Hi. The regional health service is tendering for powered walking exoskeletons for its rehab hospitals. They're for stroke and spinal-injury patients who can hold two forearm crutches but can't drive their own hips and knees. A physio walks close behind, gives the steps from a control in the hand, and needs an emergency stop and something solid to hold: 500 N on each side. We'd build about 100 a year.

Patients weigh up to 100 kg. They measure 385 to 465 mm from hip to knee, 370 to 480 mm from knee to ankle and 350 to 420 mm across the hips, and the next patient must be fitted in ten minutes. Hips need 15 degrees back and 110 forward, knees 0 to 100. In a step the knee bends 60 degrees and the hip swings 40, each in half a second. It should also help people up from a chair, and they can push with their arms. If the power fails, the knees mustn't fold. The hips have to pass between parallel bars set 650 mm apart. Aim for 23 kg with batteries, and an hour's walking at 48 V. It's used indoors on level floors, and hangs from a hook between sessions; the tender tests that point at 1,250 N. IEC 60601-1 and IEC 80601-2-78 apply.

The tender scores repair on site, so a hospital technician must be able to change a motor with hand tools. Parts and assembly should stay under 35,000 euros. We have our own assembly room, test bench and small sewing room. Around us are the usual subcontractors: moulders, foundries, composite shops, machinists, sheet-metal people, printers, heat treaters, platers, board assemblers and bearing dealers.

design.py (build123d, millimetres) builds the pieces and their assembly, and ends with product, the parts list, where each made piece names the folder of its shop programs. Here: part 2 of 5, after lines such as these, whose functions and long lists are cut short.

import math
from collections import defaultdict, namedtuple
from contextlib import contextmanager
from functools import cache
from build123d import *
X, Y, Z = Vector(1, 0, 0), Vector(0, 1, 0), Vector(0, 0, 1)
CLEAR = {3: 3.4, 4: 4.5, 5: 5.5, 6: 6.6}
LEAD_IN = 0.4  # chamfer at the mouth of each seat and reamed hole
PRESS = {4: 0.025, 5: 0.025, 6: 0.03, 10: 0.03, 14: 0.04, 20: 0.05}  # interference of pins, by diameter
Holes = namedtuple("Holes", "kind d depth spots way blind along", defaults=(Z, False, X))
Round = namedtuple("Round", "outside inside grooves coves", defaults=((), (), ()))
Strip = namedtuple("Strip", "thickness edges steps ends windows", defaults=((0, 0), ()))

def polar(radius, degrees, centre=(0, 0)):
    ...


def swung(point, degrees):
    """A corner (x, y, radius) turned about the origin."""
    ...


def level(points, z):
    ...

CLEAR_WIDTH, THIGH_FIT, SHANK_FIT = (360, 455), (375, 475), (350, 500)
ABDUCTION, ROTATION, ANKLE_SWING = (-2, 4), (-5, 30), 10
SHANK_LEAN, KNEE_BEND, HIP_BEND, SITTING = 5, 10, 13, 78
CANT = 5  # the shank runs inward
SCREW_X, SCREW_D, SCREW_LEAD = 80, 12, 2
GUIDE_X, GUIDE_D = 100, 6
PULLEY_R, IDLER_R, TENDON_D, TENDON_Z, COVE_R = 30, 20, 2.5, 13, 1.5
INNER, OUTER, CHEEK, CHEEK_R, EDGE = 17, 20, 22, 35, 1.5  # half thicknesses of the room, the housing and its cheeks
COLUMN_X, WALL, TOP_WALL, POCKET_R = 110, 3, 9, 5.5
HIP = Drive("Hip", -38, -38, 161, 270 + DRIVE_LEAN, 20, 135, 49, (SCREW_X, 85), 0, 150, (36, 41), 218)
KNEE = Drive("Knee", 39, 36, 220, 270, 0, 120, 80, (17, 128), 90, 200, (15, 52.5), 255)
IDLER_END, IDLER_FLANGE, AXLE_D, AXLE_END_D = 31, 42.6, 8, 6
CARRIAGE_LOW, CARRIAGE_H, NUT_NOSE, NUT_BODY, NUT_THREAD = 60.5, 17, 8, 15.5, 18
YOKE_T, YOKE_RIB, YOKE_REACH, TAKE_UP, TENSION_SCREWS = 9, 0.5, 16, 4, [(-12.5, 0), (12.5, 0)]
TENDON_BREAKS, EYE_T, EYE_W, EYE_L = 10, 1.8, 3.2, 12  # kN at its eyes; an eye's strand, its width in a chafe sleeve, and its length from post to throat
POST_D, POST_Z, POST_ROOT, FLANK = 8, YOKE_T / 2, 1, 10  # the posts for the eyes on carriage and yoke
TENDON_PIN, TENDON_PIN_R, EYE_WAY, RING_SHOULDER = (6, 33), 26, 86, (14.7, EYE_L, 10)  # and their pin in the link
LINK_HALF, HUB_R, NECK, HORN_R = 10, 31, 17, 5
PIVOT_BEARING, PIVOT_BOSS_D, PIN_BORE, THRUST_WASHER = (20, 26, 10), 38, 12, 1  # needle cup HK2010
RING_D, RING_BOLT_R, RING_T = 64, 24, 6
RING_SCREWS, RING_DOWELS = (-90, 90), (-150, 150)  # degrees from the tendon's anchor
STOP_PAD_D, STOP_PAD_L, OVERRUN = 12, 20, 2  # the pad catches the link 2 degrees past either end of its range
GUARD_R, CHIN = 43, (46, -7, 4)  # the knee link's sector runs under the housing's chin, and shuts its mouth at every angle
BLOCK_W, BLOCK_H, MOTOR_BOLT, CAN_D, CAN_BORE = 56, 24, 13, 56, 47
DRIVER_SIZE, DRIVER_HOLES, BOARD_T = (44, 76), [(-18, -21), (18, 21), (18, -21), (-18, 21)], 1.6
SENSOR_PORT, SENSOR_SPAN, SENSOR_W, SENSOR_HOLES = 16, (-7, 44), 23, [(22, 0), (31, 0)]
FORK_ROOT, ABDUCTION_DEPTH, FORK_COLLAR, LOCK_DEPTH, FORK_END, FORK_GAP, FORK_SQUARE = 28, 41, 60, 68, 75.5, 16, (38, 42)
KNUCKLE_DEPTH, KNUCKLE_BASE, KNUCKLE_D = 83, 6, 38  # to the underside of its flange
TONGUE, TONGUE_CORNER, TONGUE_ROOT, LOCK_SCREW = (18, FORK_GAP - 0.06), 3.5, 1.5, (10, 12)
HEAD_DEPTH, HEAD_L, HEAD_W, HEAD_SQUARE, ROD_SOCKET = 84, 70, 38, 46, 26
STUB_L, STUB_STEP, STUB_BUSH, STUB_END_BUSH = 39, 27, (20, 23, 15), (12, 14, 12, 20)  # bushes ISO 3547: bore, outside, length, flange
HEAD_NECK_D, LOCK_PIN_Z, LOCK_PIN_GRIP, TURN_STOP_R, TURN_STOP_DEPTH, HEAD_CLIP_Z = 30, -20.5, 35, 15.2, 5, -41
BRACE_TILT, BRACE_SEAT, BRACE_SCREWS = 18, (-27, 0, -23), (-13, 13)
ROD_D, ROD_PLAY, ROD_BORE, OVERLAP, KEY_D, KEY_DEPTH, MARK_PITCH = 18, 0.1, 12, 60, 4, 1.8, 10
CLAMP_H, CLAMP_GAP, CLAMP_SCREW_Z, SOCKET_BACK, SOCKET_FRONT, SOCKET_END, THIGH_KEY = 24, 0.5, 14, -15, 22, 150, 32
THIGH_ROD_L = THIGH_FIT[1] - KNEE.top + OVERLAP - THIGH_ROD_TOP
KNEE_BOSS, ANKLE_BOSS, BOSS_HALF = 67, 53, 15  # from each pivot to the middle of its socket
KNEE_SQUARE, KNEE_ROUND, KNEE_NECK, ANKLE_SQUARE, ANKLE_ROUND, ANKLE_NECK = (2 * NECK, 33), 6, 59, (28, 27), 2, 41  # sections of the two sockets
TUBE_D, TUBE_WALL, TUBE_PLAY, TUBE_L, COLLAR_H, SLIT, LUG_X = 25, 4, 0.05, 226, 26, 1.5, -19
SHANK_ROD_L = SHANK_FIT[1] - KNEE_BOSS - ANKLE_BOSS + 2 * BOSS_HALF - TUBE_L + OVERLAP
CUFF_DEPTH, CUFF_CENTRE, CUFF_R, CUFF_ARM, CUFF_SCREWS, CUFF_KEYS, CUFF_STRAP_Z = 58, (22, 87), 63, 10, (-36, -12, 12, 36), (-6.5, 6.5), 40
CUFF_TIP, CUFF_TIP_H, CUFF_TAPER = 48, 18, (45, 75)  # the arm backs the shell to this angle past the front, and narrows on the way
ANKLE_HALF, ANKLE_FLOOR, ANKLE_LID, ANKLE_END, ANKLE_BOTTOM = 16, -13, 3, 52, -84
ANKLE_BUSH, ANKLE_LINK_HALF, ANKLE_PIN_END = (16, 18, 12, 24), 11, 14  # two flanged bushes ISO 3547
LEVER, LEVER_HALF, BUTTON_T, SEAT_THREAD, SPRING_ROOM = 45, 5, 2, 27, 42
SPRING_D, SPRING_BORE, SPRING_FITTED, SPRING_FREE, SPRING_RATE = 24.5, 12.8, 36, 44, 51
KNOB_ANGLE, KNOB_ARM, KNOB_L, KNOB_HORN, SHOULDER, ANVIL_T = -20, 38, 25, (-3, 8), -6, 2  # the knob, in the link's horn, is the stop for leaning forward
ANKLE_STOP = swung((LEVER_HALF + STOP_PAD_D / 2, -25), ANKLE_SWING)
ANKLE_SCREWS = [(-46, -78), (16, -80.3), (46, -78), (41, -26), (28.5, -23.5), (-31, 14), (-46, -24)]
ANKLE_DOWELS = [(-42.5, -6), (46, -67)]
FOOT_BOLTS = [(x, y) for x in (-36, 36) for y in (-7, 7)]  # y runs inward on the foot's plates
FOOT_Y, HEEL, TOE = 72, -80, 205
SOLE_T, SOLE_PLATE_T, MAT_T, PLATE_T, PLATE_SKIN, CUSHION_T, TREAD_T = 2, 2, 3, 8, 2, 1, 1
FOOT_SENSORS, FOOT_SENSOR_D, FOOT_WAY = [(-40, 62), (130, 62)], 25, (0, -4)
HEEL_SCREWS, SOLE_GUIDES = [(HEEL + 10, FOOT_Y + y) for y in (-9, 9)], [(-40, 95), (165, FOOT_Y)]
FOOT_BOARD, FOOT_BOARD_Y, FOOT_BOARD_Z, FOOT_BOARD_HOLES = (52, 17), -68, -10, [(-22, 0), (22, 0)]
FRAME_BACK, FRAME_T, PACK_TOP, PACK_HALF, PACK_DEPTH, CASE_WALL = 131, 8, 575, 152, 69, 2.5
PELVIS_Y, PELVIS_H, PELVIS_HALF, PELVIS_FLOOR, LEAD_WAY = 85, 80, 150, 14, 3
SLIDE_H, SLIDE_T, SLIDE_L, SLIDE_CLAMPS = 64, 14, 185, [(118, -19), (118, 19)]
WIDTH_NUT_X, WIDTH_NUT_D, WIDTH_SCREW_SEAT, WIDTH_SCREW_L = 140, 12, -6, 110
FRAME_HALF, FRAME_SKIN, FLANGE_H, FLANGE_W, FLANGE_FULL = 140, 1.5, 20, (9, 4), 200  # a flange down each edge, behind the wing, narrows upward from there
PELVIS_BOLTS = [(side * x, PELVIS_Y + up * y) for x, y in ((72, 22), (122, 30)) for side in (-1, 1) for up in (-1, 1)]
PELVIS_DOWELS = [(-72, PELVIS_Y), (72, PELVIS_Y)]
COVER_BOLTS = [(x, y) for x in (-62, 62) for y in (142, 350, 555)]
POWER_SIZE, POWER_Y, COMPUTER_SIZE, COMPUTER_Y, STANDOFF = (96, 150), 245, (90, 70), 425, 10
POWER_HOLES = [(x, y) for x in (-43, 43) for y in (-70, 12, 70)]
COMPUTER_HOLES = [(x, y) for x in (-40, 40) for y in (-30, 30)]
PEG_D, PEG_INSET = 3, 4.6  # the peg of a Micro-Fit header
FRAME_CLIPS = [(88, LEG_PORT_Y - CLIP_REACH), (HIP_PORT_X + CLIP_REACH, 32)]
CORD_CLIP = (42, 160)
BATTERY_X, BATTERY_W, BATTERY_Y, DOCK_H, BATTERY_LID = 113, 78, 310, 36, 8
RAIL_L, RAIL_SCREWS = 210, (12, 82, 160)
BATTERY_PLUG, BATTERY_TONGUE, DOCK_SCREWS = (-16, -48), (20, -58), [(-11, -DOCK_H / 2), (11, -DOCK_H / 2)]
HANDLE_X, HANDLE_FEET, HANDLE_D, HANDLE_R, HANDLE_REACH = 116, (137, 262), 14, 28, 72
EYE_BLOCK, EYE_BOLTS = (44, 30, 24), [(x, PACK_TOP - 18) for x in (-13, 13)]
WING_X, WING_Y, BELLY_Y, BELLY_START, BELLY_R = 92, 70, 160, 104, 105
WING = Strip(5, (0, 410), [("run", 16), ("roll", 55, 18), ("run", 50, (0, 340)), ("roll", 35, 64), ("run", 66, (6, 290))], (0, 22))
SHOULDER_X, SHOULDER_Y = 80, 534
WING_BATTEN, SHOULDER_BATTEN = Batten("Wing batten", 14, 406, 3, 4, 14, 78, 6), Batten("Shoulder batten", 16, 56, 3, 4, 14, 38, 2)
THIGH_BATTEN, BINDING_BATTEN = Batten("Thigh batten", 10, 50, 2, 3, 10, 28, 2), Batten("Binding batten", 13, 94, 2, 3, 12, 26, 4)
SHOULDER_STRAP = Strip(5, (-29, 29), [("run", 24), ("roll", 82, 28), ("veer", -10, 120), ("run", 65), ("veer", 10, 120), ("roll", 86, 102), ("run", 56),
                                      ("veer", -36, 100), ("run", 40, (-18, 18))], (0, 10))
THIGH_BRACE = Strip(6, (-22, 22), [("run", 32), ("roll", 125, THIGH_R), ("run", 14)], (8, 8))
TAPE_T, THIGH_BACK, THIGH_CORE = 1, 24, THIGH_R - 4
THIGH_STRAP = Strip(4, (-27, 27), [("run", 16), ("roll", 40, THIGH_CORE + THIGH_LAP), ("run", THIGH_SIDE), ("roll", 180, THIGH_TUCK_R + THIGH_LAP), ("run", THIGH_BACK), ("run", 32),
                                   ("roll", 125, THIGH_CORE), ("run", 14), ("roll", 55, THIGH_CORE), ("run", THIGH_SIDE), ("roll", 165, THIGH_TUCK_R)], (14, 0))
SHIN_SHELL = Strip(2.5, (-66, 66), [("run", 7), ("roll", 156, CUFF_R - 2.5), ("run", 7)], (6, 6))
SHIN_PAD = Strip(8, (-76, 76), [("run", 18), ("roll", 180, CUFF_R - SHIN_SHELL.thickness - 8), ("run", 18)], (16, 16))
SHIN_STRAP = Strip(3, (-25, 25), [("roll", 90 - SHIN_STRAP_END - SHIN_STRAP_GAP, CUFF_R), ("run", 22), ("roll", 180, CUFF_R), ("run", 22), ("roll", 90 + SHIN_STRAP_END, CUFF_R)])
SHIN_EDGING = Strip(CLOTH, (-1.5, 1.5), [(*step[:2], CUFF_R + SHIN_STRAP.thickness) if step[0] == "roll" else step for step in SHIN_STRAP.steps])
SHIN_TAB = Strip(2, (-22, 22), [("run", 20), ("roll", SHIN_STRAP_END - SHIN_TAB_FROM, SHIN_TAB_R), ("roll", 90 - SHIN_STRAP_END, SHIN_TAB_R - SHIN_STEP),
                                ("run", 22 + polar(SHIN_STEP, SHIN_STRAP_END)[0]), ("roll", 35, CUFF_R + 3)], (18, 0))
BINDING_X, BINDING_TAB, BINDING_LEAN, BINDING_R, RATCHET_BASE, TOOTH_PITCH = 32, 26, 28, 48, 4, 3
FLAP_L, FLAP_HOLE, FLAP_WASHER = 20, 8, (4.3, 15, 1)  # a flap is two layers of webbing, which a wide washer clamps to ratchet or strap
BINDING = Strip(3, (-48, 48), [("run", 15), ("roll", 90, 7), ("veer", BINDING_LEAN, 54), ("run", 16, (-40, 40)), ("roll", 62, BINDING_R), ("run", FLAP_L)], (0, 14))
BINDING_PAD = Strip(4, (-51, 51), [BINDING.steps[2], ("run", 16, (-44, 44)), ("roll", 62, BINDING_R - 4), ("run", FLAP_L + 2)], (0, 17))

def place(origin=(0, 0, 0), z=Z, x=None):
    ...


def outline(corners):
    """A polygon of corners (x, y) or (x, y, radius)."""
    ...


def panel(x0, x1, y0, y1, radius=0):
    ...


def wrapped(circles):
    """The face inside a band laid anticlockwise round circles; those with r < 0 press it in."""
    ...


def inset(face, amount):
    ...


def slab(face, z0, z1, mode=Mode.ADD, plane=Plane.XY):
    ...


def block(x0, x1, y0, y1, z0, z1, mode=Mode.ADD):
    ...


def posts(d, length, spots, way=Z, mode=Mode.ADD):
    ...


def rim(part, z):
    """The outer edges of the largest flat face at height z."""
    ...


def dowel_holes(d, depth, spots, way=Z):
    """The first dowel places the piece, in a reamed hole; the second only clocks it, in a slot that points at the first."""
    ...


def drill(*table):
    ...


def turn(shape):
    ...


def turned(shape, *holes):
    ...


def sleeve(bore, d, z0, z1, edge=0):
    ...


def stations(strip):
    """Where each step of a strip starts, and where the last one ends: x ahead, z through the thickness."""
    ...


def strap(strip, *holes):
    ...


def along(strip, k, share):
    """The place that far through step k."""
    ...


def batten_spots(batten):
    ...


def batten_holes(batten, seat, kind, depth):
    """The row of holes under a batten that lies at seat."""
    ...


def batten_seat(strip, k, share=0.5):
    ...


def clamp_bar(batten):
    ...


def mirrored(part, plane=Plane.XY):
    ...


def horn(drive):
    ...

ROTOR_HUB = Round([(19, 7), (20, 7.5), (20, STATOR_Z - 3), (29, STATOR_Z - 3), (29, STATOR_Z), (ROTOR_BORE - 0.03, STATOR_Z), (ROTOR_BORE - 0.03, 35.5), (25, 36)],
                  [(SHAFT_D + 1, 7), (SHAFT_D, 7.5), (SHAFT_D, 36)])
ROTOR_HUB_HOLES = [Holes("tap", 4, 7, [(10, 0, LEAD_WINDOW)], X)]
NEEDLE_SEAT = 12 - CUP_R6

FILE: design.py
# The ball nut passes between an idler's two sheaves, and the tensioning key beside its waist.
IDLER = Round([(15, -16.8), (16, -16.3), (16, -15.7), (IDLER_FLANGE, -15.7), (IDLER_FLANGE, 15.7), (16, 15.7), (16, 16.3), (15, 16.8)],
              [(13, -16.8), (NEEDLE_SEAT, -16.3), (NEEDLE_SEAT, -6), (8.5, -6), (8.5, 6), (NEEDLE_SEAT, 6), (NEEDLE_SEAT, 16.3), (13, 16.8)],
              [(-10.5, 21, 16), (-4, 8, 11)] + [(z - COVE_R, 2 * COVE_R, 2 * (IDLER_R + COVE_R) - TENDON_D) for z in (-TENDON_Z, TENDON_Z)],
              [(z, 2 * IDLER_R - TENDON_D) for z in (-TENDON_Z, TENDON_Z)])
PULLEY_RING = sleeve(PIVOT_BOSS_D + 1, RING_D, 0, RING_T, 0.3)._replace(grooves=[(RING_T / 2 - COVE_R, 2 * COVE_R, 2 * (PULLEY_R + COVE_R) - TENDON_D)],
                                                                        coves=[(RING_T / 2, 2 * PULLEY_R - TENDON_D)])
PULLEY_RING_HOLES = [Holes("sunk", 3, RING_T, [(*polar(RING_BOLT_R, a), RING_T) for a in RING_SCREWS]),
                     Holes("ream", 4, RING_T, [(*polar(RING_BOLT_R, a), RING_T) for a in RING_DOWELS])]
PIN_D, PIN_HALF, PLUG_D = PIVOT_BEARING[0], OUTER + 0.5, PIVOT_BEARING[1] - 0.1
PIVOT_PIN = sleeve(PIN_BORE, PIN_D, -PIN_HALF, PIN_HALF, 0.5)  # hardened, as the needles run on it
MAGNET_HOLDER = sleeve(0, PIN_BORE - 0.08, OUTER - 9, OUTER, 0.4)._replace(inside=[(0, OUTER - 9), (0, OUTER - 3), (6.1, OUTER - 3), (6.1, OUTER)])
PIVOT_PLUG = Round([(PLUG_D - 0.4, -0.9), (PLUG_D, -0.7), (PLUG_D, 0), (34, 0), (34, 0.8), (31, 2)], [(0, -0.9), (0, 1.2), (12, 1.2), (12, 2)])


def make_rotor_hub():
    return turned(ROTOR_HUB, *ROTOR_HUB_HOLES)


def make_idler():
    return turned(IDLER)


def make_pulley_ring():
    """Both tendons leave the groove over round shoulders, into the bay where their eyes lie on the link's pin."""
    x, y, radius = RING_SHOULDER
    side = [(RING_D, 35, 1), (15, 35, 1), (x, y, -radius)]
    with BuildPart() as piece:
        turn(PULLEY_RING)
        slab(wrapped([*side, (TENDON_PIN_R, 0, TENDON_PIN[0] / 2 + EYE_T + 0.1), *[(x, -y, r) for x, y, r in side[::-1]]]), 0, RING_T, Mode.SUBTRACT)
        drill(*PULLEY_RING_HOLES)
    return piece.part


def make_pivot_pin():
    return turned(PIVOT_PIN)


def make_magnet_holder():
    return turned(MAGNET_HOLDER)


def make_thrust_washer():
    return turned(sleeve(PIN_D + 0.4, PIVOT_BOSS_D, 0, THRUST_WASHER))


def make_pivot_plug():
    return turned(PIVOT_PLUG)


def make_stop_pad():
    return turned(sleeve(AXLE_D, STOP_PAD_D, -STOP_PAD_L / 2, STOP_PAD_L / 2))


def stepped_pin(span, stock=0):
    """A hardened pin whose shoulders keep it between two walls this far apart."""
    middle, end, half = AXLE_D + stock, AXLE_END_D - 0.03 + stock, span / 2 - 0.1
    tip = span / 2 + WALL
    side = [(middle, half - 0.3), (middle - 0.6, half), (end, half), (end, tip - 0.3), (end - 0.6, tip)]
    return Round([(d, -z) for d, z in side[::-1]] + side)


def make_axle():  # for idlers and stop pads
    return turned(stepped_pin(2 * INNER))


CROSS_HALF = INNER - 0.4  # the housing's walls keep the eyes on their posts


def crosshead(thickness, guided):
    """A body that passes between the idlers' sheaves, with a narrow arm for their waist and a post for a tendon on each flank."""
    arm = [(YOKE_REACH, 3.6, 2), (12, 3.6, 3.1), (10.6, 6.5, 2), (7, FLANK, 2)]
    flank = ([(GUIDE_X - SCREW_X + 6, 6, 4), (14, 6, 4), arm[-1]] if guided else arm) + [(-x, y, r) for x, y, r in arm[::-1]]
    slab(outline(flank + [(x, -y, r) for x, y, r in flank[::-1]]), 0, thickness)
    post = turned(Round([(POST_D + 2 * POST_ROOT + 0.2, FLANK - 1), (POST_D + 2 * POST_ROOT + 0.2, FLANK), (POST_D, FLANK, POST_ROOT), (POST_D, CROSS_HALF - LEAD_IN), (POST_D - 2 * LEAD_IN, CROSS_HALF)]))
    with Locations(place(Z * POST_Z, Y), place(Z * POST_Z, -Y)):
        add(post)
    block(-BLOCK_W, BLOCK_W, -INNER, INNER, 0, thickness, Mode.INTERSECT)


CARRIAGE_HOLES = [Holes("drill", SCREW_D + 1, CARRIAGE_H, [(0, 0, CARRIAGE_H)]), Holes("tap", NUT_THREAD, NUT_NOSE + 0.5, [(0, 0, CARRIAGE_H)], Z, True),
                  Holes("ream", GUIDE_D + 2, CARRIAGE_H, [(GUIDE_X - SCREW_X, 0, CARRIAGE_H)]), Holes("tap", 4, CARRIAGE_H, level(TENSION_SCREWS, CARRIAGE_H))]
TENSIONER_HOLES = [Holes("drill", SCREW_D + 1.5, YOKE_T + YOKE_RIB, [(0, 0, 0)], -Z), Holes("drill", CLEAR[4], YOKE_T + YOKE_RIB, level(TENSION_SCREWS, 0), -Z)]


def make_carriage():  # holds the tendons' upper ends
    with BuildPart() as piece:
        crosshead(CARRIAGE_H, guided=True)
        drill(*CARRIAGE_HOLES)
    return piece.part


def make_tensioner():
    """A yoke for the tendons' lower ends. Two screws draw it toward the carriage; it rocks on a rib under their heads, so that both tendons pull alike."""
    with BuildPart() as piece:
        crosshead(YOKE_T + YOKE_RIB, guided=False)
        for side in (-1, 1):
            block(-YOKE_REACH, YOKE_REACH, side * 1.5, side * INNER, YOKE_T, YOKE_T + YOKE_RIB, Mode.SUBTRACT)
        drill(*TENSIONER_HOLES)
    return piece.part


def ring_spots(drive, angles, z):
    return [(*polar(RING_BOLT_R, drive.anchor + a), z) for a in angles]


def hub_holes(drive):
    return [Holes("seat", PIN_D - PRESS[PIN_D], 2 * LINK_HALF + 0.3, [(0, 0, LINK_HALF)]), Holes("tap", 3, 2 * LINK_HALF, ring_spots(drive, RING_SCREWS, LINK_HALF)),
            Holes("ream", 4 - PRESS[4], 2 * LINK_HALF, ring_spots(drive, RING_DOWELS, LINK_HALF)),
            Holes("ream", TENDON_PIN[0] - PRESS[TENDON_PIN[0]], 2 * LINK_HALF, [(*polar(TENDON_PIN_R, drive.anchor), LINK_HALF)])]


def horn_root(drive, side):
    """The hollow between hub and horn."""
    return swung((*horn(drive)[:2], -7.1), side * 19)


HIP_LINK_HOLES = hub_holes(HIP) + [Holes("ream", 10 - PRESS[10], 2 * NECK, [(-NECK, -ABDUCTION_DEPTH, 0)], -X),
                                   *[Holes("tap", LOCK_SCREW[0], 12, [(0, -LOCK_DEPTH, side * FORK_SQUARE[1] / 2)], Z * side) for side in (1, -1)]]
TONGUE_POCKET = FORK_END - FORK_COLLAR + TONGUE_CORNER


@cache
def hip_link():
    gap, half = FORK_GAP / 2, FORK_SQUARE[0] / 2
    inward, outward = (TONGUE[0] / 2 / math.cos(a) + (FORK_END - ABDUCTION_DEPTH) * math.tan(abs(a)) + 0.1 for a in map(math.radians, ABDUCTION))
    flank = [(NECK + 7.1, -30, -7.1), (NECK + 8, -48, -8), (half - 8, 2 - FORK_COLLAR, 8)]
    with BuildPart() as piece:
        slab(wrapped([(0, 0, HUB_R), *[(-x, y, r) for x, y, r in flank], *flank[::-1], (0, 0, HUB_R), horn_root(HIP, -1), horn(HIP), horn_root(HIP, 1)]), -LINK_HALF, LINK_HALF)
        slab(centred(FORK_SQUARE, 10), FORK_COLLAR, FORK_END, plane=Plane.XZ)
        slab(panel(-gap, gap, -FORK_COLLAR, -FORK_ROOT, TONGUE_CORNER), -LINK_HALF, LINK_HALF, Mode.SUBTRACT)
        # the walls of this pocket stop the abduction
        slab(panel(-gap, gap, -inward, outward, TONGUE_CORNER - 0.3), FORK_END - TONGUE_POCKET, FORK_END, Mode.SUBTRACT, Plane.XZ)
        drill(*HIP_LINK_HOLES)
    return piece.part


def make_hip_link_left():
    return hip_link()


def make_hip_link_right():
    return mirrored(hip_link())


SHANK_UP = Vector(0, *polar(1, CANT))
KNEE_SOCKET = Vector(0, -KNEE_BOSS, 0) - SHANK_UP * (BOSS_HALF + 1.5)
KNEE_LINK_HOLES = hub_holes(KNEE) + [Holes("ream", TUBE_D, 2 * BOSS_HALF + 1.5, [KNEE_SOCKET], -SHANK_UP, True), Holes("tap", 4, 5, [(-NECK, -KNEE_BOSS, 0)], -X)]


@cache
def knee_link():
    with BuildPart() as piece:
        slab(wrapped([(0, 0, HUB_R), (-NECK - 6, -29.5, -6), (1 - NECK, 1 - KNEE_NECK, 1), (NECK - 1, 1 - KNEE_NECK, 1), (NECK + 6, -57.6, -6),
                      (17, -32, 20), (0, 0, GUARD_R), horn(KNEE), horn_root(KNEE, 1)]), -LINK_HALF, LINK_HALF)
        slab(centred(KNEE_SQUARE, KNEE_ROUND), 38, KNEE_NECK, plane=Plane.XZ)
        slab(centred(KNEE_SQUARE, 14), KNEE_NECK, KNEE_BOSS + BOSS_HALF, plane=Plane.XZ)
        slab(panel(-7, 7, -53, -34, 5.5), -INNER, INNER, Mode.SUBTRACT)  # window for the foot's lead
        drill(*KNEE_LINK_HOLES)
    return piece.part


def make_knee_link_left():
    return mirrored(knee_link())


def make_knee_link_right():
    return knee_link()


def board(face, holes, pegs=()):
    with BuildPart() as piece:
        slab(face, 0, BOARD_T)
        with Locations(*holes):
            Hole(1.6)
        for peg in pegs:
            posts(PEG_D, BOARD_T, [peg], mode=Mode.SUBTRACT)
    return piece.part


def centred(size, radius=1):
    return panel(-size[0] / 2, size[0] / 2, -size[1] / 2, size[1] / 2, radius)


def make_driver_board():
    return board(centred(DRIVER_SIZE), DRIVER_HOLES)


def make_angle_board():
    return board(panel(*SENSOR_SPAN, -SENSOR_W / 2, SENSOR_W / 2, 1), SENSOR_HOLES)


# ================================================================ thigh: z up, x outward
KNUCKLE_TOP = KNUCKLE_DEPTH - FORK_ROOT - 4
STUB_D, STUB_END_D = STUB_BUSH[0] - 0.04, STUB_END_BUSH[0] - 0.04
KNUCKLE = Round([(STUB_END_D - 1, -STUB_L), (STUB_END_D, 0.5 - STUB_L), (STUB_END_D, -STUB_STEP, 1), (STUB_D - 1, -STUB_STEP), (STUB_D, 0.5 - STUB_STEP), (STUB_D, 0, 2),
                 (KNUCKLE_D - 1, 0), (KNUCKLE_D, 0.5), (KNUCKLE_D, KNUCKLE_BASE - 1), (KNUCKLE_D - 2, KNUCKLE_BASE), (27, KNUCKLE_BASE), (27, KNUCKLE_TOP)])
KNUCKLE_HOLES = [Holes("ream", 12, FORK_GAP, [(0, TONGUE[1] / 2, KNUCKLE_DEPTH - ABDUCTION_DEPTH)], Y),
                 Holes("drill", 6.1, STUB_BUSH[0], [(STUB_BUSH[0] / 2, 0, LOCK_PIN_Z - 1)], X), Holes("tap", 5, 9.5, [(0, 0, -STUB_L)], -Z, True),
                 Holes("ream", 4 - PRESS[4], KNUCKLE_BASE, [(-TURN_STOP_R, 0, 0)], -Z)]


def make_knuckle():  # from quenched and tempered bar
    with BuildPart() as piece:
        turn(KNUCKLE)
        block(-KNUCKLE_D, KNUCKLE_D, -KNUCKLE_D, KNUCKLE_D, KNUCKLE_BASE, KNUCKLE_TOP, Mode.SUBTRACT)
        slab(centred(TONGUE, TONGUE_CORNER), KNUCKLE_BASE, KNUCKLE_TOP)
        fillet(piece.faces().filter_by(Plane.XY).sort_by(Axis.Z)[-2].inner_wires()[0].edges(), TONGUE_ROOT)
        drill(*KNUCKLE_HOLES)
    return piece.part


BRACE_WAY = Vector(-math.cos(math.radians(BRACE_TILT)), 0, -math.sin(math.radians(BRACE_TILT)))
BRACE_UP = Y.cross(BRACE_WAY)
ROD_PIN_Z = ROD_SOCKET / 2 - HEAD_L
HEAD_SEAT, BALL_EDGE = STUB_STEP, HEAD_W / 2 - LOCK_PIN_GRIP + 0.3  # the lock pin's ball springs out behind that edge
THIGH_HEAD_HOLES = [Holes("seat", STUB_BUSH[1], HEAD_SEAT, [(0, 0, 0)]), Holes("ream", STUB_END_BUSH[1], STUB_L - HEAD_SEAT, [(0, 0, -HEAD_SEAT)]),
                    Holes("seat", ROD_D, HEAD_L - STUB_L + 1.1, [(0, 0, -HEAD_L)], -Z), Holes("spot", 7.5, 15, [(BALL_EDGE - 15, 0, LOCK_PIN_Z)], -X),
                    Holes("drill", 6.1, LOCK_PIN_GRIP, [(HEAD_W / 2, 0, LOCK_PIN_Z)], X), Holes("tap", 4, 10.5, [(HEAD_W / 2, 0, HEAD_CLIP_Z)], X),
                    Holes("tap", 5, 11.5, [Vector(BRACE_SEAT) + BRACE_UP * s for s in BRACE_SCREWS], BRACE_WAY, True), Holes("drill", 4, 30, [(0, 15, ROD_PIN_Z)], Y)]


@cache
def thigh_head():
    half, seat = HEAD_W / 2, Vector(BRACE_SEAT)
    slack = math.degrees(0.2 / TURN_STOP_R)
    with BuildPart() as piece:
        slab(outline([(half, -half, 13), (half, half, 13), (-14, half, 12), (-36, 11), (-36, -11), (-14, -half, 12)]), -HEAD_SQUARE, 0)
        split(bisect_by=Plane(seat, z_dir=-BRACE_WAY))
        posts(HEAD_NECK_D, HEAD_L - HEAD_SQUARE, [(0, 0, -HEAD_L)])
        chamfer(rim(piece, -HEAD_L), 3)
        with BuildSketch():  # the ends of this groove stop the thigh's rotation
            SlotArc(Edge.make_circle(TURN_STOP_R, start_angle=180 + ROTATION[0] + slack, end_angle=180 + ROTATION[1] - slack), 4.4)
        extrude(amount=-TURN_STOP_DEPTH, mode=Mode.SUBTRACT)
        drill(*THIGH_HEAD_HOLES)
    return piece.part


def make_thigh_head_left():
    return mirrored(thigh_head(), Plane.XZ)


def make_thigh_head_right():
    return thigh_head()


STUB_WASHER = sleeve(5.3, 17.4, 0, 2)


def make_stub_washer():
    return turned(STUB_WASHER)


def scale_marks(first, travel):
    """Ticks on both flanks of a rod, by which its length is read."""
    return [Holes("spot", 3, 0.5, [(0, side * ROD_D / 2, first + z) for z in range(0, travel + 1, MARK_PITCH)], Y * side) for side in (-1, 1)]


def rod_holes(length, pin, travel):
    return [Holes("drill", 4, ROD_D, [(ROD_D / 2, 0, length - pin)], X), *scale_marks(OVERLAP, travel)]


def rod(length, key, travel, holes):
    """A telescope's inner member, from its free end up; the keyway's closed ends keep it captive."""
    with BuildPart() as piece:
        turn(sleeve(ROD_BORE, ROD_D - ROD_PLAY, 0, length))
        slab(panel(-KEY_D / 2 - 0.05, KEY_D / 2 + 0.05, key - KEY_D / 2, key + travel + KEY_D / 2, KEY_D / 2), ROD_D / 2 - KEY_DEPTH, ROD_D, Mode.SUBTRACT, Plane.YZ)
        drill(*holes)
    return piece.part


THIGH_TRAVEL, SHANK_TRAVEL = THIGH_FIT[1] - THIGH_FIT[0], SHANK_FIT[1] - SHANK_FIT[0]
THIGH_ROD_HOLES = rod_holes(THIGH_ROD_L, ROD_SOCKET / 2, THIGH_TRAVEL)
SHANK_ROD_HOLES = [Holes("drill", 4.1, 4, [(-ROD_D / 2, 0, SHANK_ROD_L - BOSS_HALF)], -X), *scale_marks(OVERLAP, SHANK_TRAVEL),
                   Holes("drill", 16, 12, [(0, 0, 0)], -Z, True)]  # funnel for the foot's coiled lead


def make_thigh_rod():
    return rod(THIGH_ROD_L, OVERLAP - THIGH_KEY, THIGH_TRAVEL, THIGH_ROD_HOLES)


def make_shank_rod():
    return rod(SHANK_ROD_L, OVERLAP - COLLAR_H / 2, SHANK_TRAVEL, SHANK_ROD_HOLES)


CLAMP_BACK, CLAMP_SEAT = -21, -15
THIGH_CLAMP_HOLES = [Holes(kind, d, depth, [(CLAMP_BACK, y, 0) for y in (-CLAMP_SCREW_Z, CLAMP_SCREW_Z)], -X)
                     for kind, d, depth in (("spot", 9.5, CLAMP_SEAT - CLAMP_BACK), ("drill", CLEAR[5], -CLAMP_BACK))]


def make_thigh_clamp():
    half = CLAMP_H / 2 - 0.3
    with BuildPart() as piece:
        slab(outline([(-CLAMP_GAP, -CHEEK), (-CLAMP_GAP, CHEEK), (CLAMP_BACK, CHEEK, 3), (CLAMP_BACK, -CHEEK, 3)]), -half, half)
        Hole((ROD_D - ROD_PLAY) / 2)
        drill(*THIGH_CLAMP_HOLES)
    return piece.part


THIGH_BATTENS = [(0, THIGH_BATTEN.width / 2 / 32), (2, 0.5)]  # at the brace's root and tip: its step, and how far through it
THIGH_BRACE_HOLES = [Holes("drill", CLEAR[5], THIGH_BRACE.thickness, [(16, y, THIGH_BRACE.thickness) for y in BRACE_SCREWS]),
                     *[batten_holes(THIGH_BATTEN, batten_seat(THIGH_BRACE, *where), "tap", THIGH_BRACE.thickness) for where in THIGH_BATTENS]]


def make_thigh_brace():
    return strap(THIGH_BRACE, *THIGH_BRACE_HOLES)


THIGH_STRAP_ROOT = 5  # the step that lies on the brace's root
THIGH_STRAP_FLAT = Plane(stations(THIGH_STRAP)[THIGH_STRAP_ROOT])
THIGH_STRAP_SEATS = [batten_seat(THIGH_STRAP, THIGH_STRAP_ROOT + k, share) for k, share in THIGH_BATTENS]
THIGH_STRAP_HOLES = [Holes("drill", 11, THIGH_STRAP.thickness, [THIGH_STRAP_FLAT.from_local_coords((16, y, THIGH_STRAP.thickness)) for y in BRACE_SCREWS], THIGH_STRAP_FLAT.z_dir),
                     *[batten_holes(THIGH_BATTEN, seat, "drill", THIGH_STRAP.thickness) for seat in THIGH_STRAP_SEATS]]


def make_thigh_batten():
    return clamp_bar(THIGH_BATTEN)


def make_thigh_strap():
    return strap(THIGH_STRAP, *THIGH_STRAP_HOLES)


LINING_LEAD = 20  # the lining starts so far behind the brace


def thigh_lining(thickness, under):
    inner = THIGH_CORE - under - thickness
    return Strip(thickness, (-32, 32), [("run", LINING_LEAD + 32), ("roll", 125, inner), ("run", 14), ("roll", 40, inner)], (12, 0))


THIGH_FILLER = thigh_lining(THIGH_BATTEN.thickness, 0)._replace(
    windows=[(k, LINING_LEAD * (k == 0) + share * THIGH_BRACE.steps[k][1], (THIGH_BATTEN.width + 1, THIGH_BATTEN.length + 1)) for k, share in THIGH_BATTENS])
THIGH_PAD = thigh_lining(8, THIGH_FILLER.thickness)


def make_thigh_filler():  # lies flush round the battens, so that the pad has an even bed
    return strap(THIGH_FILLER)


def make_thigh_pad():
    return strap(THIGH_PAD)


# ================================================================ shank: z up, x forward
TUBE_SLIT = 40
TUBE_BORE = [Holes("ream", ROD_D, TUBE_L / 2 + 1, [(0, 0, z)], way) for z, way in ((0, -Z), (TUBE_L, Z))]  # H7, for a rod that is 0.1 under
SHANK_TUBE_HOLES = [Holes("drill", 4.1, 5, [(TUBE_D / 2, 0, COLLAR_H / 2)], X), Holes("drill", 4.1, 4.5, [(-TUBE_D / 2, 0, TUBE_L - BOSS_HALF)], -X),
                    Holes("drill", 5.1, TUBE_D, [(0, TUBE_D / 2, TUBE_L - BOSS_HALF - CUFF_DEPTH + z) for z in CUFF_KEYS], Y)]  # right through, for either leg's cuff

def make_shank_tube():
    with BuildPart() as piece:
        turn(sleeve(TUBE_D - 2 * TUBE_WALL, TUBE_D - TUBE_PLAY, 0, TUBE_L))
        drill(*TUBE_BORE)
        slab(panel(-1.6, 1.6, -5, TUBE_SLIT, 1.55), -TUBE_D, 0, Mode.SUBTRACT, Plane.YZ)
        drill(*SHANK_TUBE_HOLES)
    return piece.part


COLLAR_R, LUG_HALF = 17, 9
LUG_HOLES = [Holes("drill", CLEAR[5], LUG_HALF, [(LUG_X, -LUG_HALF, 0)], -Y), Holes("tap", 5, LUG_HALF, [(LUG_X, LUG_HALF, 0)], Y)]
SHANK_COLLAR_HOLES = [Holes("seat", TUBE_D - TUBE_PLAY, COLLAR_H + 0.3, [(0, 0, COLLAR_H / 2)]), *LUG_HOLES, Holes("tap", KEY_D, 5.5, [(COLLAR_R + 0.4, 0, 0)], X)]
LUGS = [(-17.5, LUG_HALF + 6, -6), (LUG_X - 3, LUG_HALF - 3, 3), (LUG_X - 3, 3 - LUG_HALF, 3), (-17.5, -LUG_HALF - 6, -6)]
LUG_SPOT = Holes("spot", 9.5, 5, [(LUG_X, -LUG_HALF - 5, 0)], -Y)


def make_shank_collar():
    with BuildPart() as piece:
        slab(wrapped([*LUGS, (0, 0, COLLAR_R), (COLLAR_R - 2.6, -5, 3), (COLLAR_R - 2.6, 5, 3), (0, 0, COLLAR_R)]), -COLLAR_H / 2, COLLAR_H / 2)
        drill(*SHANK_COLLAR_HOLES, LUG_SPOT)
        block(-30, 0, -SLIT / 2, SLIT / 2, -COLLAR_H, COLLAR_H, Mode.SUBTRACT)
    return piece.part


def make_shank_rib():  # leads down to the collar's lugs
    with BuildPart() as piece:
        slab(outline([(-9, 0), (LUG_X - 6, 0), (-TUBE_D / 2 - 1.5, 55, 4), (-9, 57)]), -7, 7, plane=Plane.XZ)
        Hole((TUBE_D - TUBE_PLAY) / 2)
    return piece.part


def cuff_screws(radius):
    return [((*polar(radius, a, CUFF_CENTRE), 0), Vector(polar(1, a))) for a in CUFF_SCREWS]


CUFF_KEY_HOLES = Holes("tap", 5, 5.5, [(0, -COLLAR_R - 0.4, z) for z in CUFF_KEYS], -Y)  # two screws reach into the tube, so that the cuff can't turn
SHIN_BRACKET_HOLES = [*SHANK_COLLAR_HOLES[:3], CUFF_KEY_HOLES, *[Holes("tap", 3, CUFF_ARM + 0.5, [spot], way) for spot, way in cuff_screws(CUFF_R + CUFF_ARM)]]


@cache
def shin_bracket():
    tip = (*polar(CUFF_R + CUFF_ARM / 2, CUFF_TIP, CUFF_CENTRE), CUFF_ARM / 2)
    taper = [(CUFF_TAPER[0], COLLAR_H / 2), (CUFF_TAPER[1], CUFF_TIP_H / 2, 60), (tip[1] + CUFF_ARM, CUFF_TIP_H / 2), (tip[1] + CUFF_ARM, COLLAR_H / 2)]
    with BuildPart() as piece:
        pad = [(x, 2.6 - COLLAR_R, 3) for x in (-5, 5)]
        slab(wrapped([*LUGS, (0, 0, COLLAR_R), *pad, (*CUFF_CENTRE, CUFF_R + CUFF_ARM), tip, (*CUFF_CENTRE, -CUFF_R), (0, 0, COLLAR_R)]), -COLLAR_H / 2, COLLAR_H / 2)
        slab(wrapped([(26, 9, 7), (43, 19, 4.2)]), -COLLAR_H / 2, COLLAR_H / 2, Mode.SUBTRACT)
        for side in (-1, 1):
            slab(outline([(y, side * z, *radius) for y, z, *radius in taper]), 0, 2 * CUFF_R, Mode.SUBTRACT, Plane.YZ)
        drill(*SHIN_BRACKET_HOLES, LUG_SPOT)
        block(-30, 0, -SLIT / 2, SLIT / 2, -COLLAR_H, COLLAR_H, Mode.SUBTRACT)
    return piece.part


def make_shin_bracket_left():
    return mirrored(shin_bracket(), Plane.XZ)


def make_shin_bracket_right():
    return shin_bracket()


SHELL_LEAD, SHELL_HALF = SHIN_SHELL.steps[0][1], SHIN_SHELL.steps[1][1] / 2
SHELL_SEAT = CUFF_R - SHIN_SHELL.thickness - 0.1
SHELL_WAYS = [Vector(c, 0, s) for c, s in (polar(1, SHELL_HALF - 90 + a) for a in CUFF_SCREWS)]
SHIN_SHELL_HOLES = [Holes("sunk", 3, 3, [X * SHELL_LEAD + Z * CUFF_R + way * SHELL_SEAT], -way) for way in SHELL_WAYS]


def make_shin_shell():
    return strap(SHIN_SHELL, *SHIN_SHELL_HOLES)


def make_shin_pad():
    return strap(SHIN_PAD)


def make_shin_strap():
    return strap(SHIN_STRAP)


def make_shin_edging():
    return strap(SHIN_EDGING)


def make_shin_tab():
    return strap(SHIN_TAB)


# ================================================================ ankle: x forward, y up, z outward
ANKLE_SOCKET = Vector(0, ANKLE_BOSS, 0) + SHANK_UP * (BOSS_HALF + 1.2)
HORN_ANGLE = KNOB_ANGLE + ANKLE_SWING + SHANK_LEAN
KNOB_WAY, ANVIL_WAY = Vector(polar(1, HORN_ANGLE + 90)), Vector(polar(1, KNOB_ANGLE + 90))
ANVIL = Vector(swung((KNOB_ARM, SHOULDER), KNOB_ANGLE))


def on_knob(height):
    return Vector(swung((KNOB_ARM, height), HORN_ANGLE))


ANKLE_LINK_HOLES = [Holes("seat", ANKLE_BUSH[1], 2 * ANKLE_LINK_HALF + 0.3, [(0, 0, ANKLE_LINK_HALF)]), Holes("ream", ROD_D, 2 * BOSS_HALF + 1.2, [ANKLE_SOCKET], SHANK_UP, True),
                    Holes("tap", 4, 5.5, [(-14, ANKLE_BOSS, 0)], -X), Holes("tap", 8, KNOB_HORN[1] - KNOB_HORN[0], [on_knob(KNOB_HORN[1])], KNOB_WAY),
                    Holes("ream", 6, 2 * LEVER_HALF, [(*swung((LEVER_HALF, -LEVER), SHANK_LEAN), 0)], Vector(polar(1, SHANK_LEAN)))]
SOCKET_CORNER, SOCKET_EDGE = 10, 2


@cache
def ankle_link():
    hub, (under, over) = (0, 0, 15), KNOB_HORN
    lever = [swung(c, SHANK_LEAN) for c in ((-LEVER_HALF - 4.2, -17.5, -4.2), (2 - LEVER_HALF, -LEVER - 6, 2), (LEVER_HALF - 2, -LEVER - 6, 2), (LEVER_HALF + 4.2, -17.5, -4.2))]
    lug = [swung(c, HORN_ANGLE) for c in ((18.5, under - 4.2, -4.2), (KNOB_ARM + 6, under + 2, 2), (KNOB_ARM + 6, over - 2, 2), (19.5, over + 8, -8))]
    with BuildPart() as piece:
        slab(wrapped([hub, *lever, hub, *lug, (12, 38, 2), (-12, 38, 2)]), -ANKLE_LINK_HALF, ANKLE_LINK_HALF)
        slab(centred(ANKLE_SQUARE, ANKLE_ROUND), -ANKLE_NECK, -32, plane=Plane.XZ)
        slab(centred(ANKLE_SQUARE, SOCKET_CORNER), -ANKLE_BOSS - BOSS_HALF, -ANKLE_NECK, plane=Plane.XZ)
        chamfer(piece.faces().sort_by(Axis.Y)[-1].edges(), SOCKET_EDGE)
        slab(panel(-6, 6, 21, 36.5, 4.5), -INNER, INNER, Mode.SUBTRACT)  # window for the foot's lead
        drill(*ANKLE_LINK_HOLES)
    return piece.part


def make_ankle_link_left():
    return mirrored(ankle_link())


def make_ankle_link_right():
    return ankle_link()


ANKLE_THRUST = ANKLE_LINK_HALF + 1.05  # the faces that the bushes' flanges run on
FOOT_BOARD_SCREWS = [(x, FOOT_BOARD_Y + y) for x, y in FOOT_BOARD_HOLES]
ANKLE_HOUSING_HOLES = [Holes("ream", ANKLE_PIN_END, ANKLE_HALF - ANKLE_THRUST, [(0, 0, -ANKLE_THRUST)]), Holes("ream", AXLE_END_D, WALL, [(*ANKLE_STOP, ANKLE_FLOOR)]),
                       Holes("tap", 3, 8, level(ANKLE_SCREWS, ANKLE_HALF), Z, True), Holes("ream", 4 - PRESS[4], 7.5, level(ANKLE_DOWELS, ANKLE_HALF), Z, True),
                       Holes("tap", 3, ANKLE_HALF + FOOT_BOARD_Z, level(FOOT_BOARD_SCREWS, -ANKLE_HALF), -Z),
                       *[Holes("tap", SEAT_THREAD, 15, [(side * ANKLE_END, -LEVER, 0)], X * side) for side in (1, -1)],
                       Holes("tap", 5, 14, [(x, ANKLE_BOTTOM, -y) for x, y in FOOT_BOLTS], -Y, True), Holes("drill", 10, 7, [(FOOT_WAY[0], ANKLE_BOTTOM, -FOOT_WAY[1])], -Y),
                       Holes("ream", 6, 14, [ANVIL], ANVIL_WAY)]
ANKLE_LID_HOLES = [Holes("sunk", 3, ANKLE_LID, level(ANKLE_SCREWS, ANKLE_HALF + ANKLE_LID)),
                   *[Holes("ream", d, ANKLE_LID, level(spots, ANKLE_HALF), -Z) for d, spots in ((ANKLE_PIN_END, [(0, 0)]), (AXLE_END_D, [ANKLE_STOP]))],
                   *dowel_holes(4, ANKLE_LID, level(ANKLE_DOWELS, ANKLE_HALF), -Z)]


def on_shoulder(x, above=0, *radius):
    return x, x * math.tan(math.radians(KNOB_ANGLE)) + (SHOULDER + above) / ANVIL_WAY.Y, *radius


def ankle_outline():
    return outline([(-ANKLE_END, ANKLE_BOTTOM, 4), (ANKLE_END, ANKLE_BOTTOM, 4), on_shoulder(ANKLE_END, ANVIL_T, 2), on_shoulder(30, ANVIL_T, 7.5), (20, 22, 22), (-38, 22, 14), (-ANKLE_END, -20, 20)])


@cache
def ankle_housing():
    r, low, high = 4.2, -LEVER - 14.5, 14.5 - LEVER
    room = [(SPRING_ROOM, low, r), (SPRING_ROOM, high, r), (23, high, 2), on_shoulder(23, 0, 2), on_shoulder(60), (60, 30), (-22, 30), (-22, 7, 3), (-33, 7, r), (-SPRING_ROOM, -24, r), (-SPRING_ROOM, low, r)]
    with BuildPart() as piece:
        slab(ankle_outline(), -ANKLE_HALF, ANKLE_HALF)
        chamfer(rim(piece, -ANKLE_HALF), 1)
        for half, floor in ((29, FOOT_BOARD_Z), (18, ANKLE_FLOOR)):  # the step between the two is the board's ledge
            slab(outline(room + [(-half, low, 2), (-half, -77.5, r), (half, -77.5, r), (half, low, 2)]), floor, ANKLE_HALF, Mode.SUBTRACT)
        slab(panel(-SPRING_ROOM, SPRING_ROOM, low, high, r), -SEAT_THREAD / 2 - 0.2, 0, Mode.SUBTRACT)  # room for the tap
        posts(ANKLE_BUSH[3], -ANKLE_THRUST - ANKLE_FLOOR, [(0, 0, ANKLE_FLOOR)])
        drill(*ANKLE_HOUSING_HOLES)
    return piece.part


@cache
def ankle_lid():
    with BuildPart() as piece:
        slab(ankle_outline(), ANKLE_HALF, ANKLE_HALF + ANKLE_LID)
        drill(*ANKLE_LID_HOLES)
    return piece.part


def make_ankle_housing_left():
    return mirrored(ankle_housing())


def make_ankle_housing_right():
    return ankle_housing()


def make_ankle_lid_left():
    return mirrored(ankle_lid())


def make_ankle_lid_right():
    return ankle_lid()


SPRING_START = LEVER_HALF + BUTTON_T
SEAT_L = ANKLE_END - SPRING_START - SPRING_FITTED
ANKLE_JOURNAL, ANKLE_PRESSED, SPIGOT_D = ANKLE_BUSH[0] - 0.04, ANKLE_PIN_END + PRESS[ANKLE_PIN_END], SPRING_BORE - 0.6
ANKLE_PIN = Round([(13, -ANKLE_HALF), (ANKLE_PRESSED, 0.5 - ANKLE_HALF), (ANKLE_PRESSED, -ANKLE_THRUST), (15.4, -ANKLE_THRUST), (ANKLE_JOURNAL, 0.5 - ANKLE_THRUST), (ANKLE_JOURNAL, ANKLE_THRUST),
                   (21.5, ANKLE_THRUST), (21.5, ANKLE_HALF), (ANKLE_PIN_END - 0.03, ANKLE_HALF), (ANKLE_PIN_END - 0.03, 18.5), (13, 19)],
                  [(8, -ANKLE_HALF), (8, 12), (0, 14.4), (0, 19)])
SPRING_SEAT = Round([(SPIGOT_D - 1, -4), (SPIGOT_D, -3.5), (SPIGOT_D, 0), (SPRING_D, 0), (SEAT_THREAD, 1), (SEAT_THREAD, SEAT_L - 1), (SPRING_D, SEAT_L)])
SPRING_SEAT_HOLES = [Holes("drill", 3.2, 4, [(x, 0, SEAT_L) for x in (-7, 7)], Z, True)]  # for a pin spanner
SPRING_BUTTON = Round([(5.2, -4.5), (6.03, -4), (6.03, 0), (SPRING_D - 0.5, 0), (SPRING_D - 0.5, BUTTON_T), (SPIGOT_D, BUTTON_T), (SPIGOT_D, 4), (SPIGOT_D - 2, 6)])
ANKLE_ANVIL = Round([(5.2, -7), (5.9, -6.6), (5.9, 0, 0.5), (11.5, 0), (11.5, ANVIL_T - 0.3), (10.9, ANVIL_T)])  # hardened


def make_ankle_anvil():
    return turned(ANKLE_ANVIL)


def make_ankle_pin():
    return turned(ANKLE_PIN)


def make_ankle_stop():
    return turned(stepped_pin(ANKLE_HALF - ANKLE_FLOOR))


def make_spring_seat():
    return turned(SPRING_SEAT, *SPRING_SEAT_HOLES)


def make_spring_button():
    return turned(SPRING_BUTTON)


def make_ankle_spring():
    return turned(sleeve(SPRING_BORE, SPRING_D, 0, SPRING_FITTED))


def make_foot_board():
    return board(centred(FOOT_BOARD, 2), FOOT_BOARD_HOLES)


# ================================================================ foot: x forward, y inward, z up
HEEL_ROUND = (HEEL + 46, FOOT_Y, 46)
EAR = [(-ANKLE_END - 12, 20, -12), (6 - ANKLE_END, 6 - ANKLE_HALF, 6), (ANKLE_END - 6, 6 - ANKLE_HALF, 6)]
HEEL_TONGUE = 24
HEEL_STOP = Strip(4, (-18, 18), [("run", HEEL_TONGUE), ("roll", 90, 4), ("run", 40)], (6, 12))


def foot_outline():
    return wrapped([HEEL_ROUND, *EAR, (ANKLE_END + 45, -23.5, -45), (125, FOOT_Y, 54), (TOE - 44, FOOT_Y + 3, 44), (125, FOOT_Y, 54)])


def make_sole():
    with BuildPart() as piece:
        slab(foot_outline(), 0, SOLE_T)
        posts(10, SOLE_T, level(FOOT_BOLTS, 0), mode=Mode.SUBTRACT)  # the footplate unbolts with its sole on
    return piece.part


def make_sole_plate():
    """It floats on two guide pins, and bears on nothing but the buttons of the two load cells and the soft foam round them."""
    with BuildPart() as piece:
        slab(inset(foot_outline(), 1), 0, SOLE_PLATE_T)
        posts(10, SOLE_PLATE_T, level(FOOT_BOLTS, 0), mode=Mode.SUBTRACT)
        posts(4.3, SOLE_PLATE_T, level(SOLE_GUIDES, 0), mode=Mode.SUBTRACT)
    return piece.part


def make_sensor_mat():
    with BuildPart() as piece:
        slab(inset(foot_outline(), 2), 0, MAT_T)
        posts(FOOT_SENSOR_D + 1, MAT_T, level(FOOT_SENSORS, 0), mode=Mode.SUBTRACT)
        posts(10, MAT_T, level(FOOT_BOLTS, 0), mode=Mode.SUBTRACT)  # for the bolts' heads
        posts(5, MAT_T, level(SOLE_GUIDES, 0), mode=Mode.SUBTRACT)
        for sensor in FOOT_SENSORS:  # ways for their leads
            slab(wrapped([(*sensor, 3), (*FOOT_WAY, 5)]), 0, MAT_T, Mode.SUBTRACT)
    return piece.part


BINDING_SEAT = batten_seat(BINDING, 0)
BINDING_SCREWS = [(BINDING_X + y, FOOT_Y + side * (BINDING_TAB + BINDING_SEAT.position.X)) for _, y in batten_spots(BINDING_BATTEN) for side in (-1, 1)]
FOOTPLATE_HOLES = [Holes("tap", 4, PLATE_T - HEEL_STOP.thickness, level(HEEL_SCREWS, PLATE_T)), Holes("tap", 3, PLATE_T, level(BINDING_SCREWS, PLATE_T)),
                   Holes("ream", 4 - PRESS[4], PLATE_T, level(SOLE_GUIDES, 0), -Z)]
HEEL_BRACKET_HOLES = [Holes("sunk", 4, HEEL_STOP.thickness, [(HEEL + HEEL_TONGUE - x, y - FOOT_Y, 0) for x, y in HEEL_SCREWS], -Z)]
FOOT_POCKETS = [[(147, 30, 6), (190, 46, 6), (198, 67, 6), (147, 67, 6)], [(147, 77, 6), (200, 77, 6), (190, 104, 6), (160, 115, 6), (147, 117, 6)],
                [(80, 92, 6), (141, 78, 6), (141, 119, 6), (80, 119, 6)], [(-34, 79, 6), (60, 84, 6), (60, 100, 6), (-14, 100, 6), (-14, 114, 6), (-34, 113, 6)]]


def foot_passages(thickness):
    return Holes("drill", CLEAR[5], thickness, level(FOOT_BOLTS, 0), -Z), Holes("drill", 10, thickness, [(*FOOT_WAY, 0)], -Z)


@cache
def footplate():
    """It keeps its full thickness from the ankle's ear to both load cells, and is pocketed from below beyond them."""
    half = HEEL_STOP.edges[1] + 0.3
    with BuildPart() as piece:
        slab(foot_outline(), 0, PLATE_T)
        for pocket in FOOT_POCKETS:
            slab(outline(pocket), 0, PLATE_T - PLATE_SKIN, Mode.SUBTRACT)
        slab(panel(HEEL - 10, HEEL + HEEL_TONGUE + 0.3, FOOT_Y - half, FOOT_Y + half, 6), 0, HEEL_STOP.thickness, Mode.SUBTRACT)
        drill(*FOOTPLATE_HOLES, *foot_passages(PLATE_T))
    return piece.part


def make_footplate_left():
    return mirrored(footplate(), Plane.XZ)


def make_footplate_right():
    return footplate()


def make_heel_bracket():
    return strap(HEEL_STOP, *HEEL_BRACKET_HOLES)


def make_tread():
    with BuildPart() as piece:
        slab(inset(foot_outline(), 1), 0, TREAD_T)
        block(HEEL, TOE, 21, 2 * FOOT_Y, 0, TREAD_T, Mode.INTERSECT)
        posts(4, TREAD_T, level(BINDING_SCREWS, 0), mode=Mode.SUBTRACT)
    return piece.part


def make_ankle_cushion():
    with BuildPart() as piece:
        slab(centred((2 * ANKLE_END - 6, 2 * ANKLE_HALF), 4), 0, CUSHION_T)
        drill(*foot_passages(CUSHION_T))
    return piece.part


FLAP_END = along(BINDING, 5, FLAP_HOLE / FLAP_L)


def flap_hole(strip, seat, d):
    return Holes("drill", d, strip.thickness, [seat.position], Plane(seat).z_dir)


BINDING_HOLES = [flap_hole(BINDING, batten_seat(BINDING, 5, FLAP_HOLE / FLAP_L), FLAP_WASHER[0]), batten_holes(BINDING_BATTEN, BINDING_SEAT, "drill", BINDING.thickness)]
BINDING_PAD_HOLES = [flap_hole(BINDING_PAD, batten_seat(BINDING_PAD, 3, FLAP_HOLE / BINDING_PAD.steps[3][1]), FLAP_WASHER[1] + 0.5)]


def make_binding_left():
    return strap(BINDING, *BINDING_HOLES)


def make_binding_right():
    return mirrored(make_binding_left(), Plane.XZ)


def make_binding_pad_left():
    return strap(BINDING_PAD, *BINDING_PAD_HOLES)


def make_binding_pad_right():
    return mirrored(make_binding_pad_left(), Plane.XZ)


def make_binding_batten():
    return clamp_bar(BINDING_BATTEN)


# ================================================================ torso: x to the left, y up, z forward
def both(points):
    return [(side * x, y) for x, y in points for side in (1, -1)]


BOARD_POSTS = [(x, POWER_Y + y) for x, y in POWER_HOLES] + [(x, COMPUTER_Y + y) for x, y in COMPUTER_HOLES]
RAIL_BOLTS = both([(BATTERY_X, BATTERY_Y + y) for y in RAIL_SCREWS])
DOCK_BOLTS = both([(BATTERY_X + x, BATTERY_Y + y) for x, y in DOCK_SCREWS])
HANDLE_BOLTS = both([(HANDLE_X, y) for y in HANDLE_FEET])
WING_SEAT, SHOULDER_SEAT = batten_seat(WING, 0) * Pos(0, WING.edges[1] / 2), batten_seat(SHOULDER_STRAP, 0)
HARNESS_BOLTS = both([(WING_X + WING_SEAT.position.X, WING_Y + WING_SEAT.position.Y + y) for _, y in batten_spots(WING_BATTEN)]
                     + [(SHOULDER_X + y, SHOULDER_Y + SHOULDER_SEAT.position.X) for _, y in batten_spots(SHOULDER_BATTEN)])
BACK_FRAME_HOLES = [Holes(kind, d, FRAME_T, level(spots, FRAME_T)) for kind, d, spots in (
    ("sunk", 6, PELVIS_BOLTS + EYE_BOLTS + HANDLE_BOLTS), ("sunk", 4, DOCK_BOLTS),
    ("tap", 4, COVER_BOLTS + RAIL_BOLTS + HARNESS_BOLTS + both(FRAME_CLIPS) + [CORD_CLIP]), ("tap", 3, BOARD_POSTS))] + dowel_holes(6, FRAME_T, level(PELVIS_DOWELS, FRAME_T))
FRAME_POCKETS = [(-half, half, y0, y1) for half, y0, y1 in ((46, -27, 22), (37, 44, 250), (35, 258, 402), (35, 410, 542))] + [
    (x0, x1, y0, y1) for x0, x1 in ((48, 69), (-69, -48)) for y0, y1 in ((152, 340), (360, 535))]
FRAME_WINDOWS = [(77, 129, 330, 383), (77, 130, 401, 461), (77, 131, 479, 533), (77, 126, 167, 210), (77, 104, 245, 282), (84, 110, 89, 126), (42, 62, 54, 128)]


def make_back_frame():
    """A channel: its two flanges take the hips' torque from the pelvis block's outer bolts up to the harness."""
    foot = PELVIS_Y - PELVIS_H / 2
    edge = [(FRAME_HALF, foot, 3), (FRAME_HALF, PACK_TOP, 3)]
    side = [(55, -36, 16), (55, foot, 12), *edge]
    flange = [*edge, (FRAME_HALF - FLANGE_W[1], PACK_TOP, 0), (FRAME_HALF - FLANGE_W[0], FLANGE_FULL, 0), (FRAME_HALF - FLANGE_W[0], foot, 0)]
    with BuildPart() as piece:
        slab(outline(side + [(-x, y, r) for x, y, r in side[::-1]]), 0, FRAME_T)
        for sign in (-1, 1):
            slab(outline([(sign * x, y, r) for x, y, r in flange]), FRAME_T, FLANGE_H)
        for pocket in FRAME_POCKETS:
            slab(panel(*pocket, 7), FRAME_SKIN, FRAME_T, Mode.SUBTRACT)
        for x0, x1, y0, y1 in FRAME_WINDOWS:
            slab(panel(x0, x1, y0, y1, 7), 0, FRAME_T, Mode.SUBTRACT)
            slab(panel(-x1, -x0, y0, y1, 7), 0, FRAME_T, Mode.SUBTRACT)
        drill(*BACK_FRAME_HOLES)
    return piece.part


PELVIS_HOLES = [Holes(kind, d, PELVIS_FLOOR, level(spots, 0)) for kind, d, spots in (
    ("tap", 6, PELVIS_BOLTS), ("ream", 6 - PRESS[6], PELVIS_DOWELS), ("tap", 8, both([(x, PELVIS_Y + y) for x, y in SLIDE_CLAMPS])),
    ("ream", WIDTH_NUT_D - 2, both([(WIDTH_NUT_X, PELVIS_Y)])))]
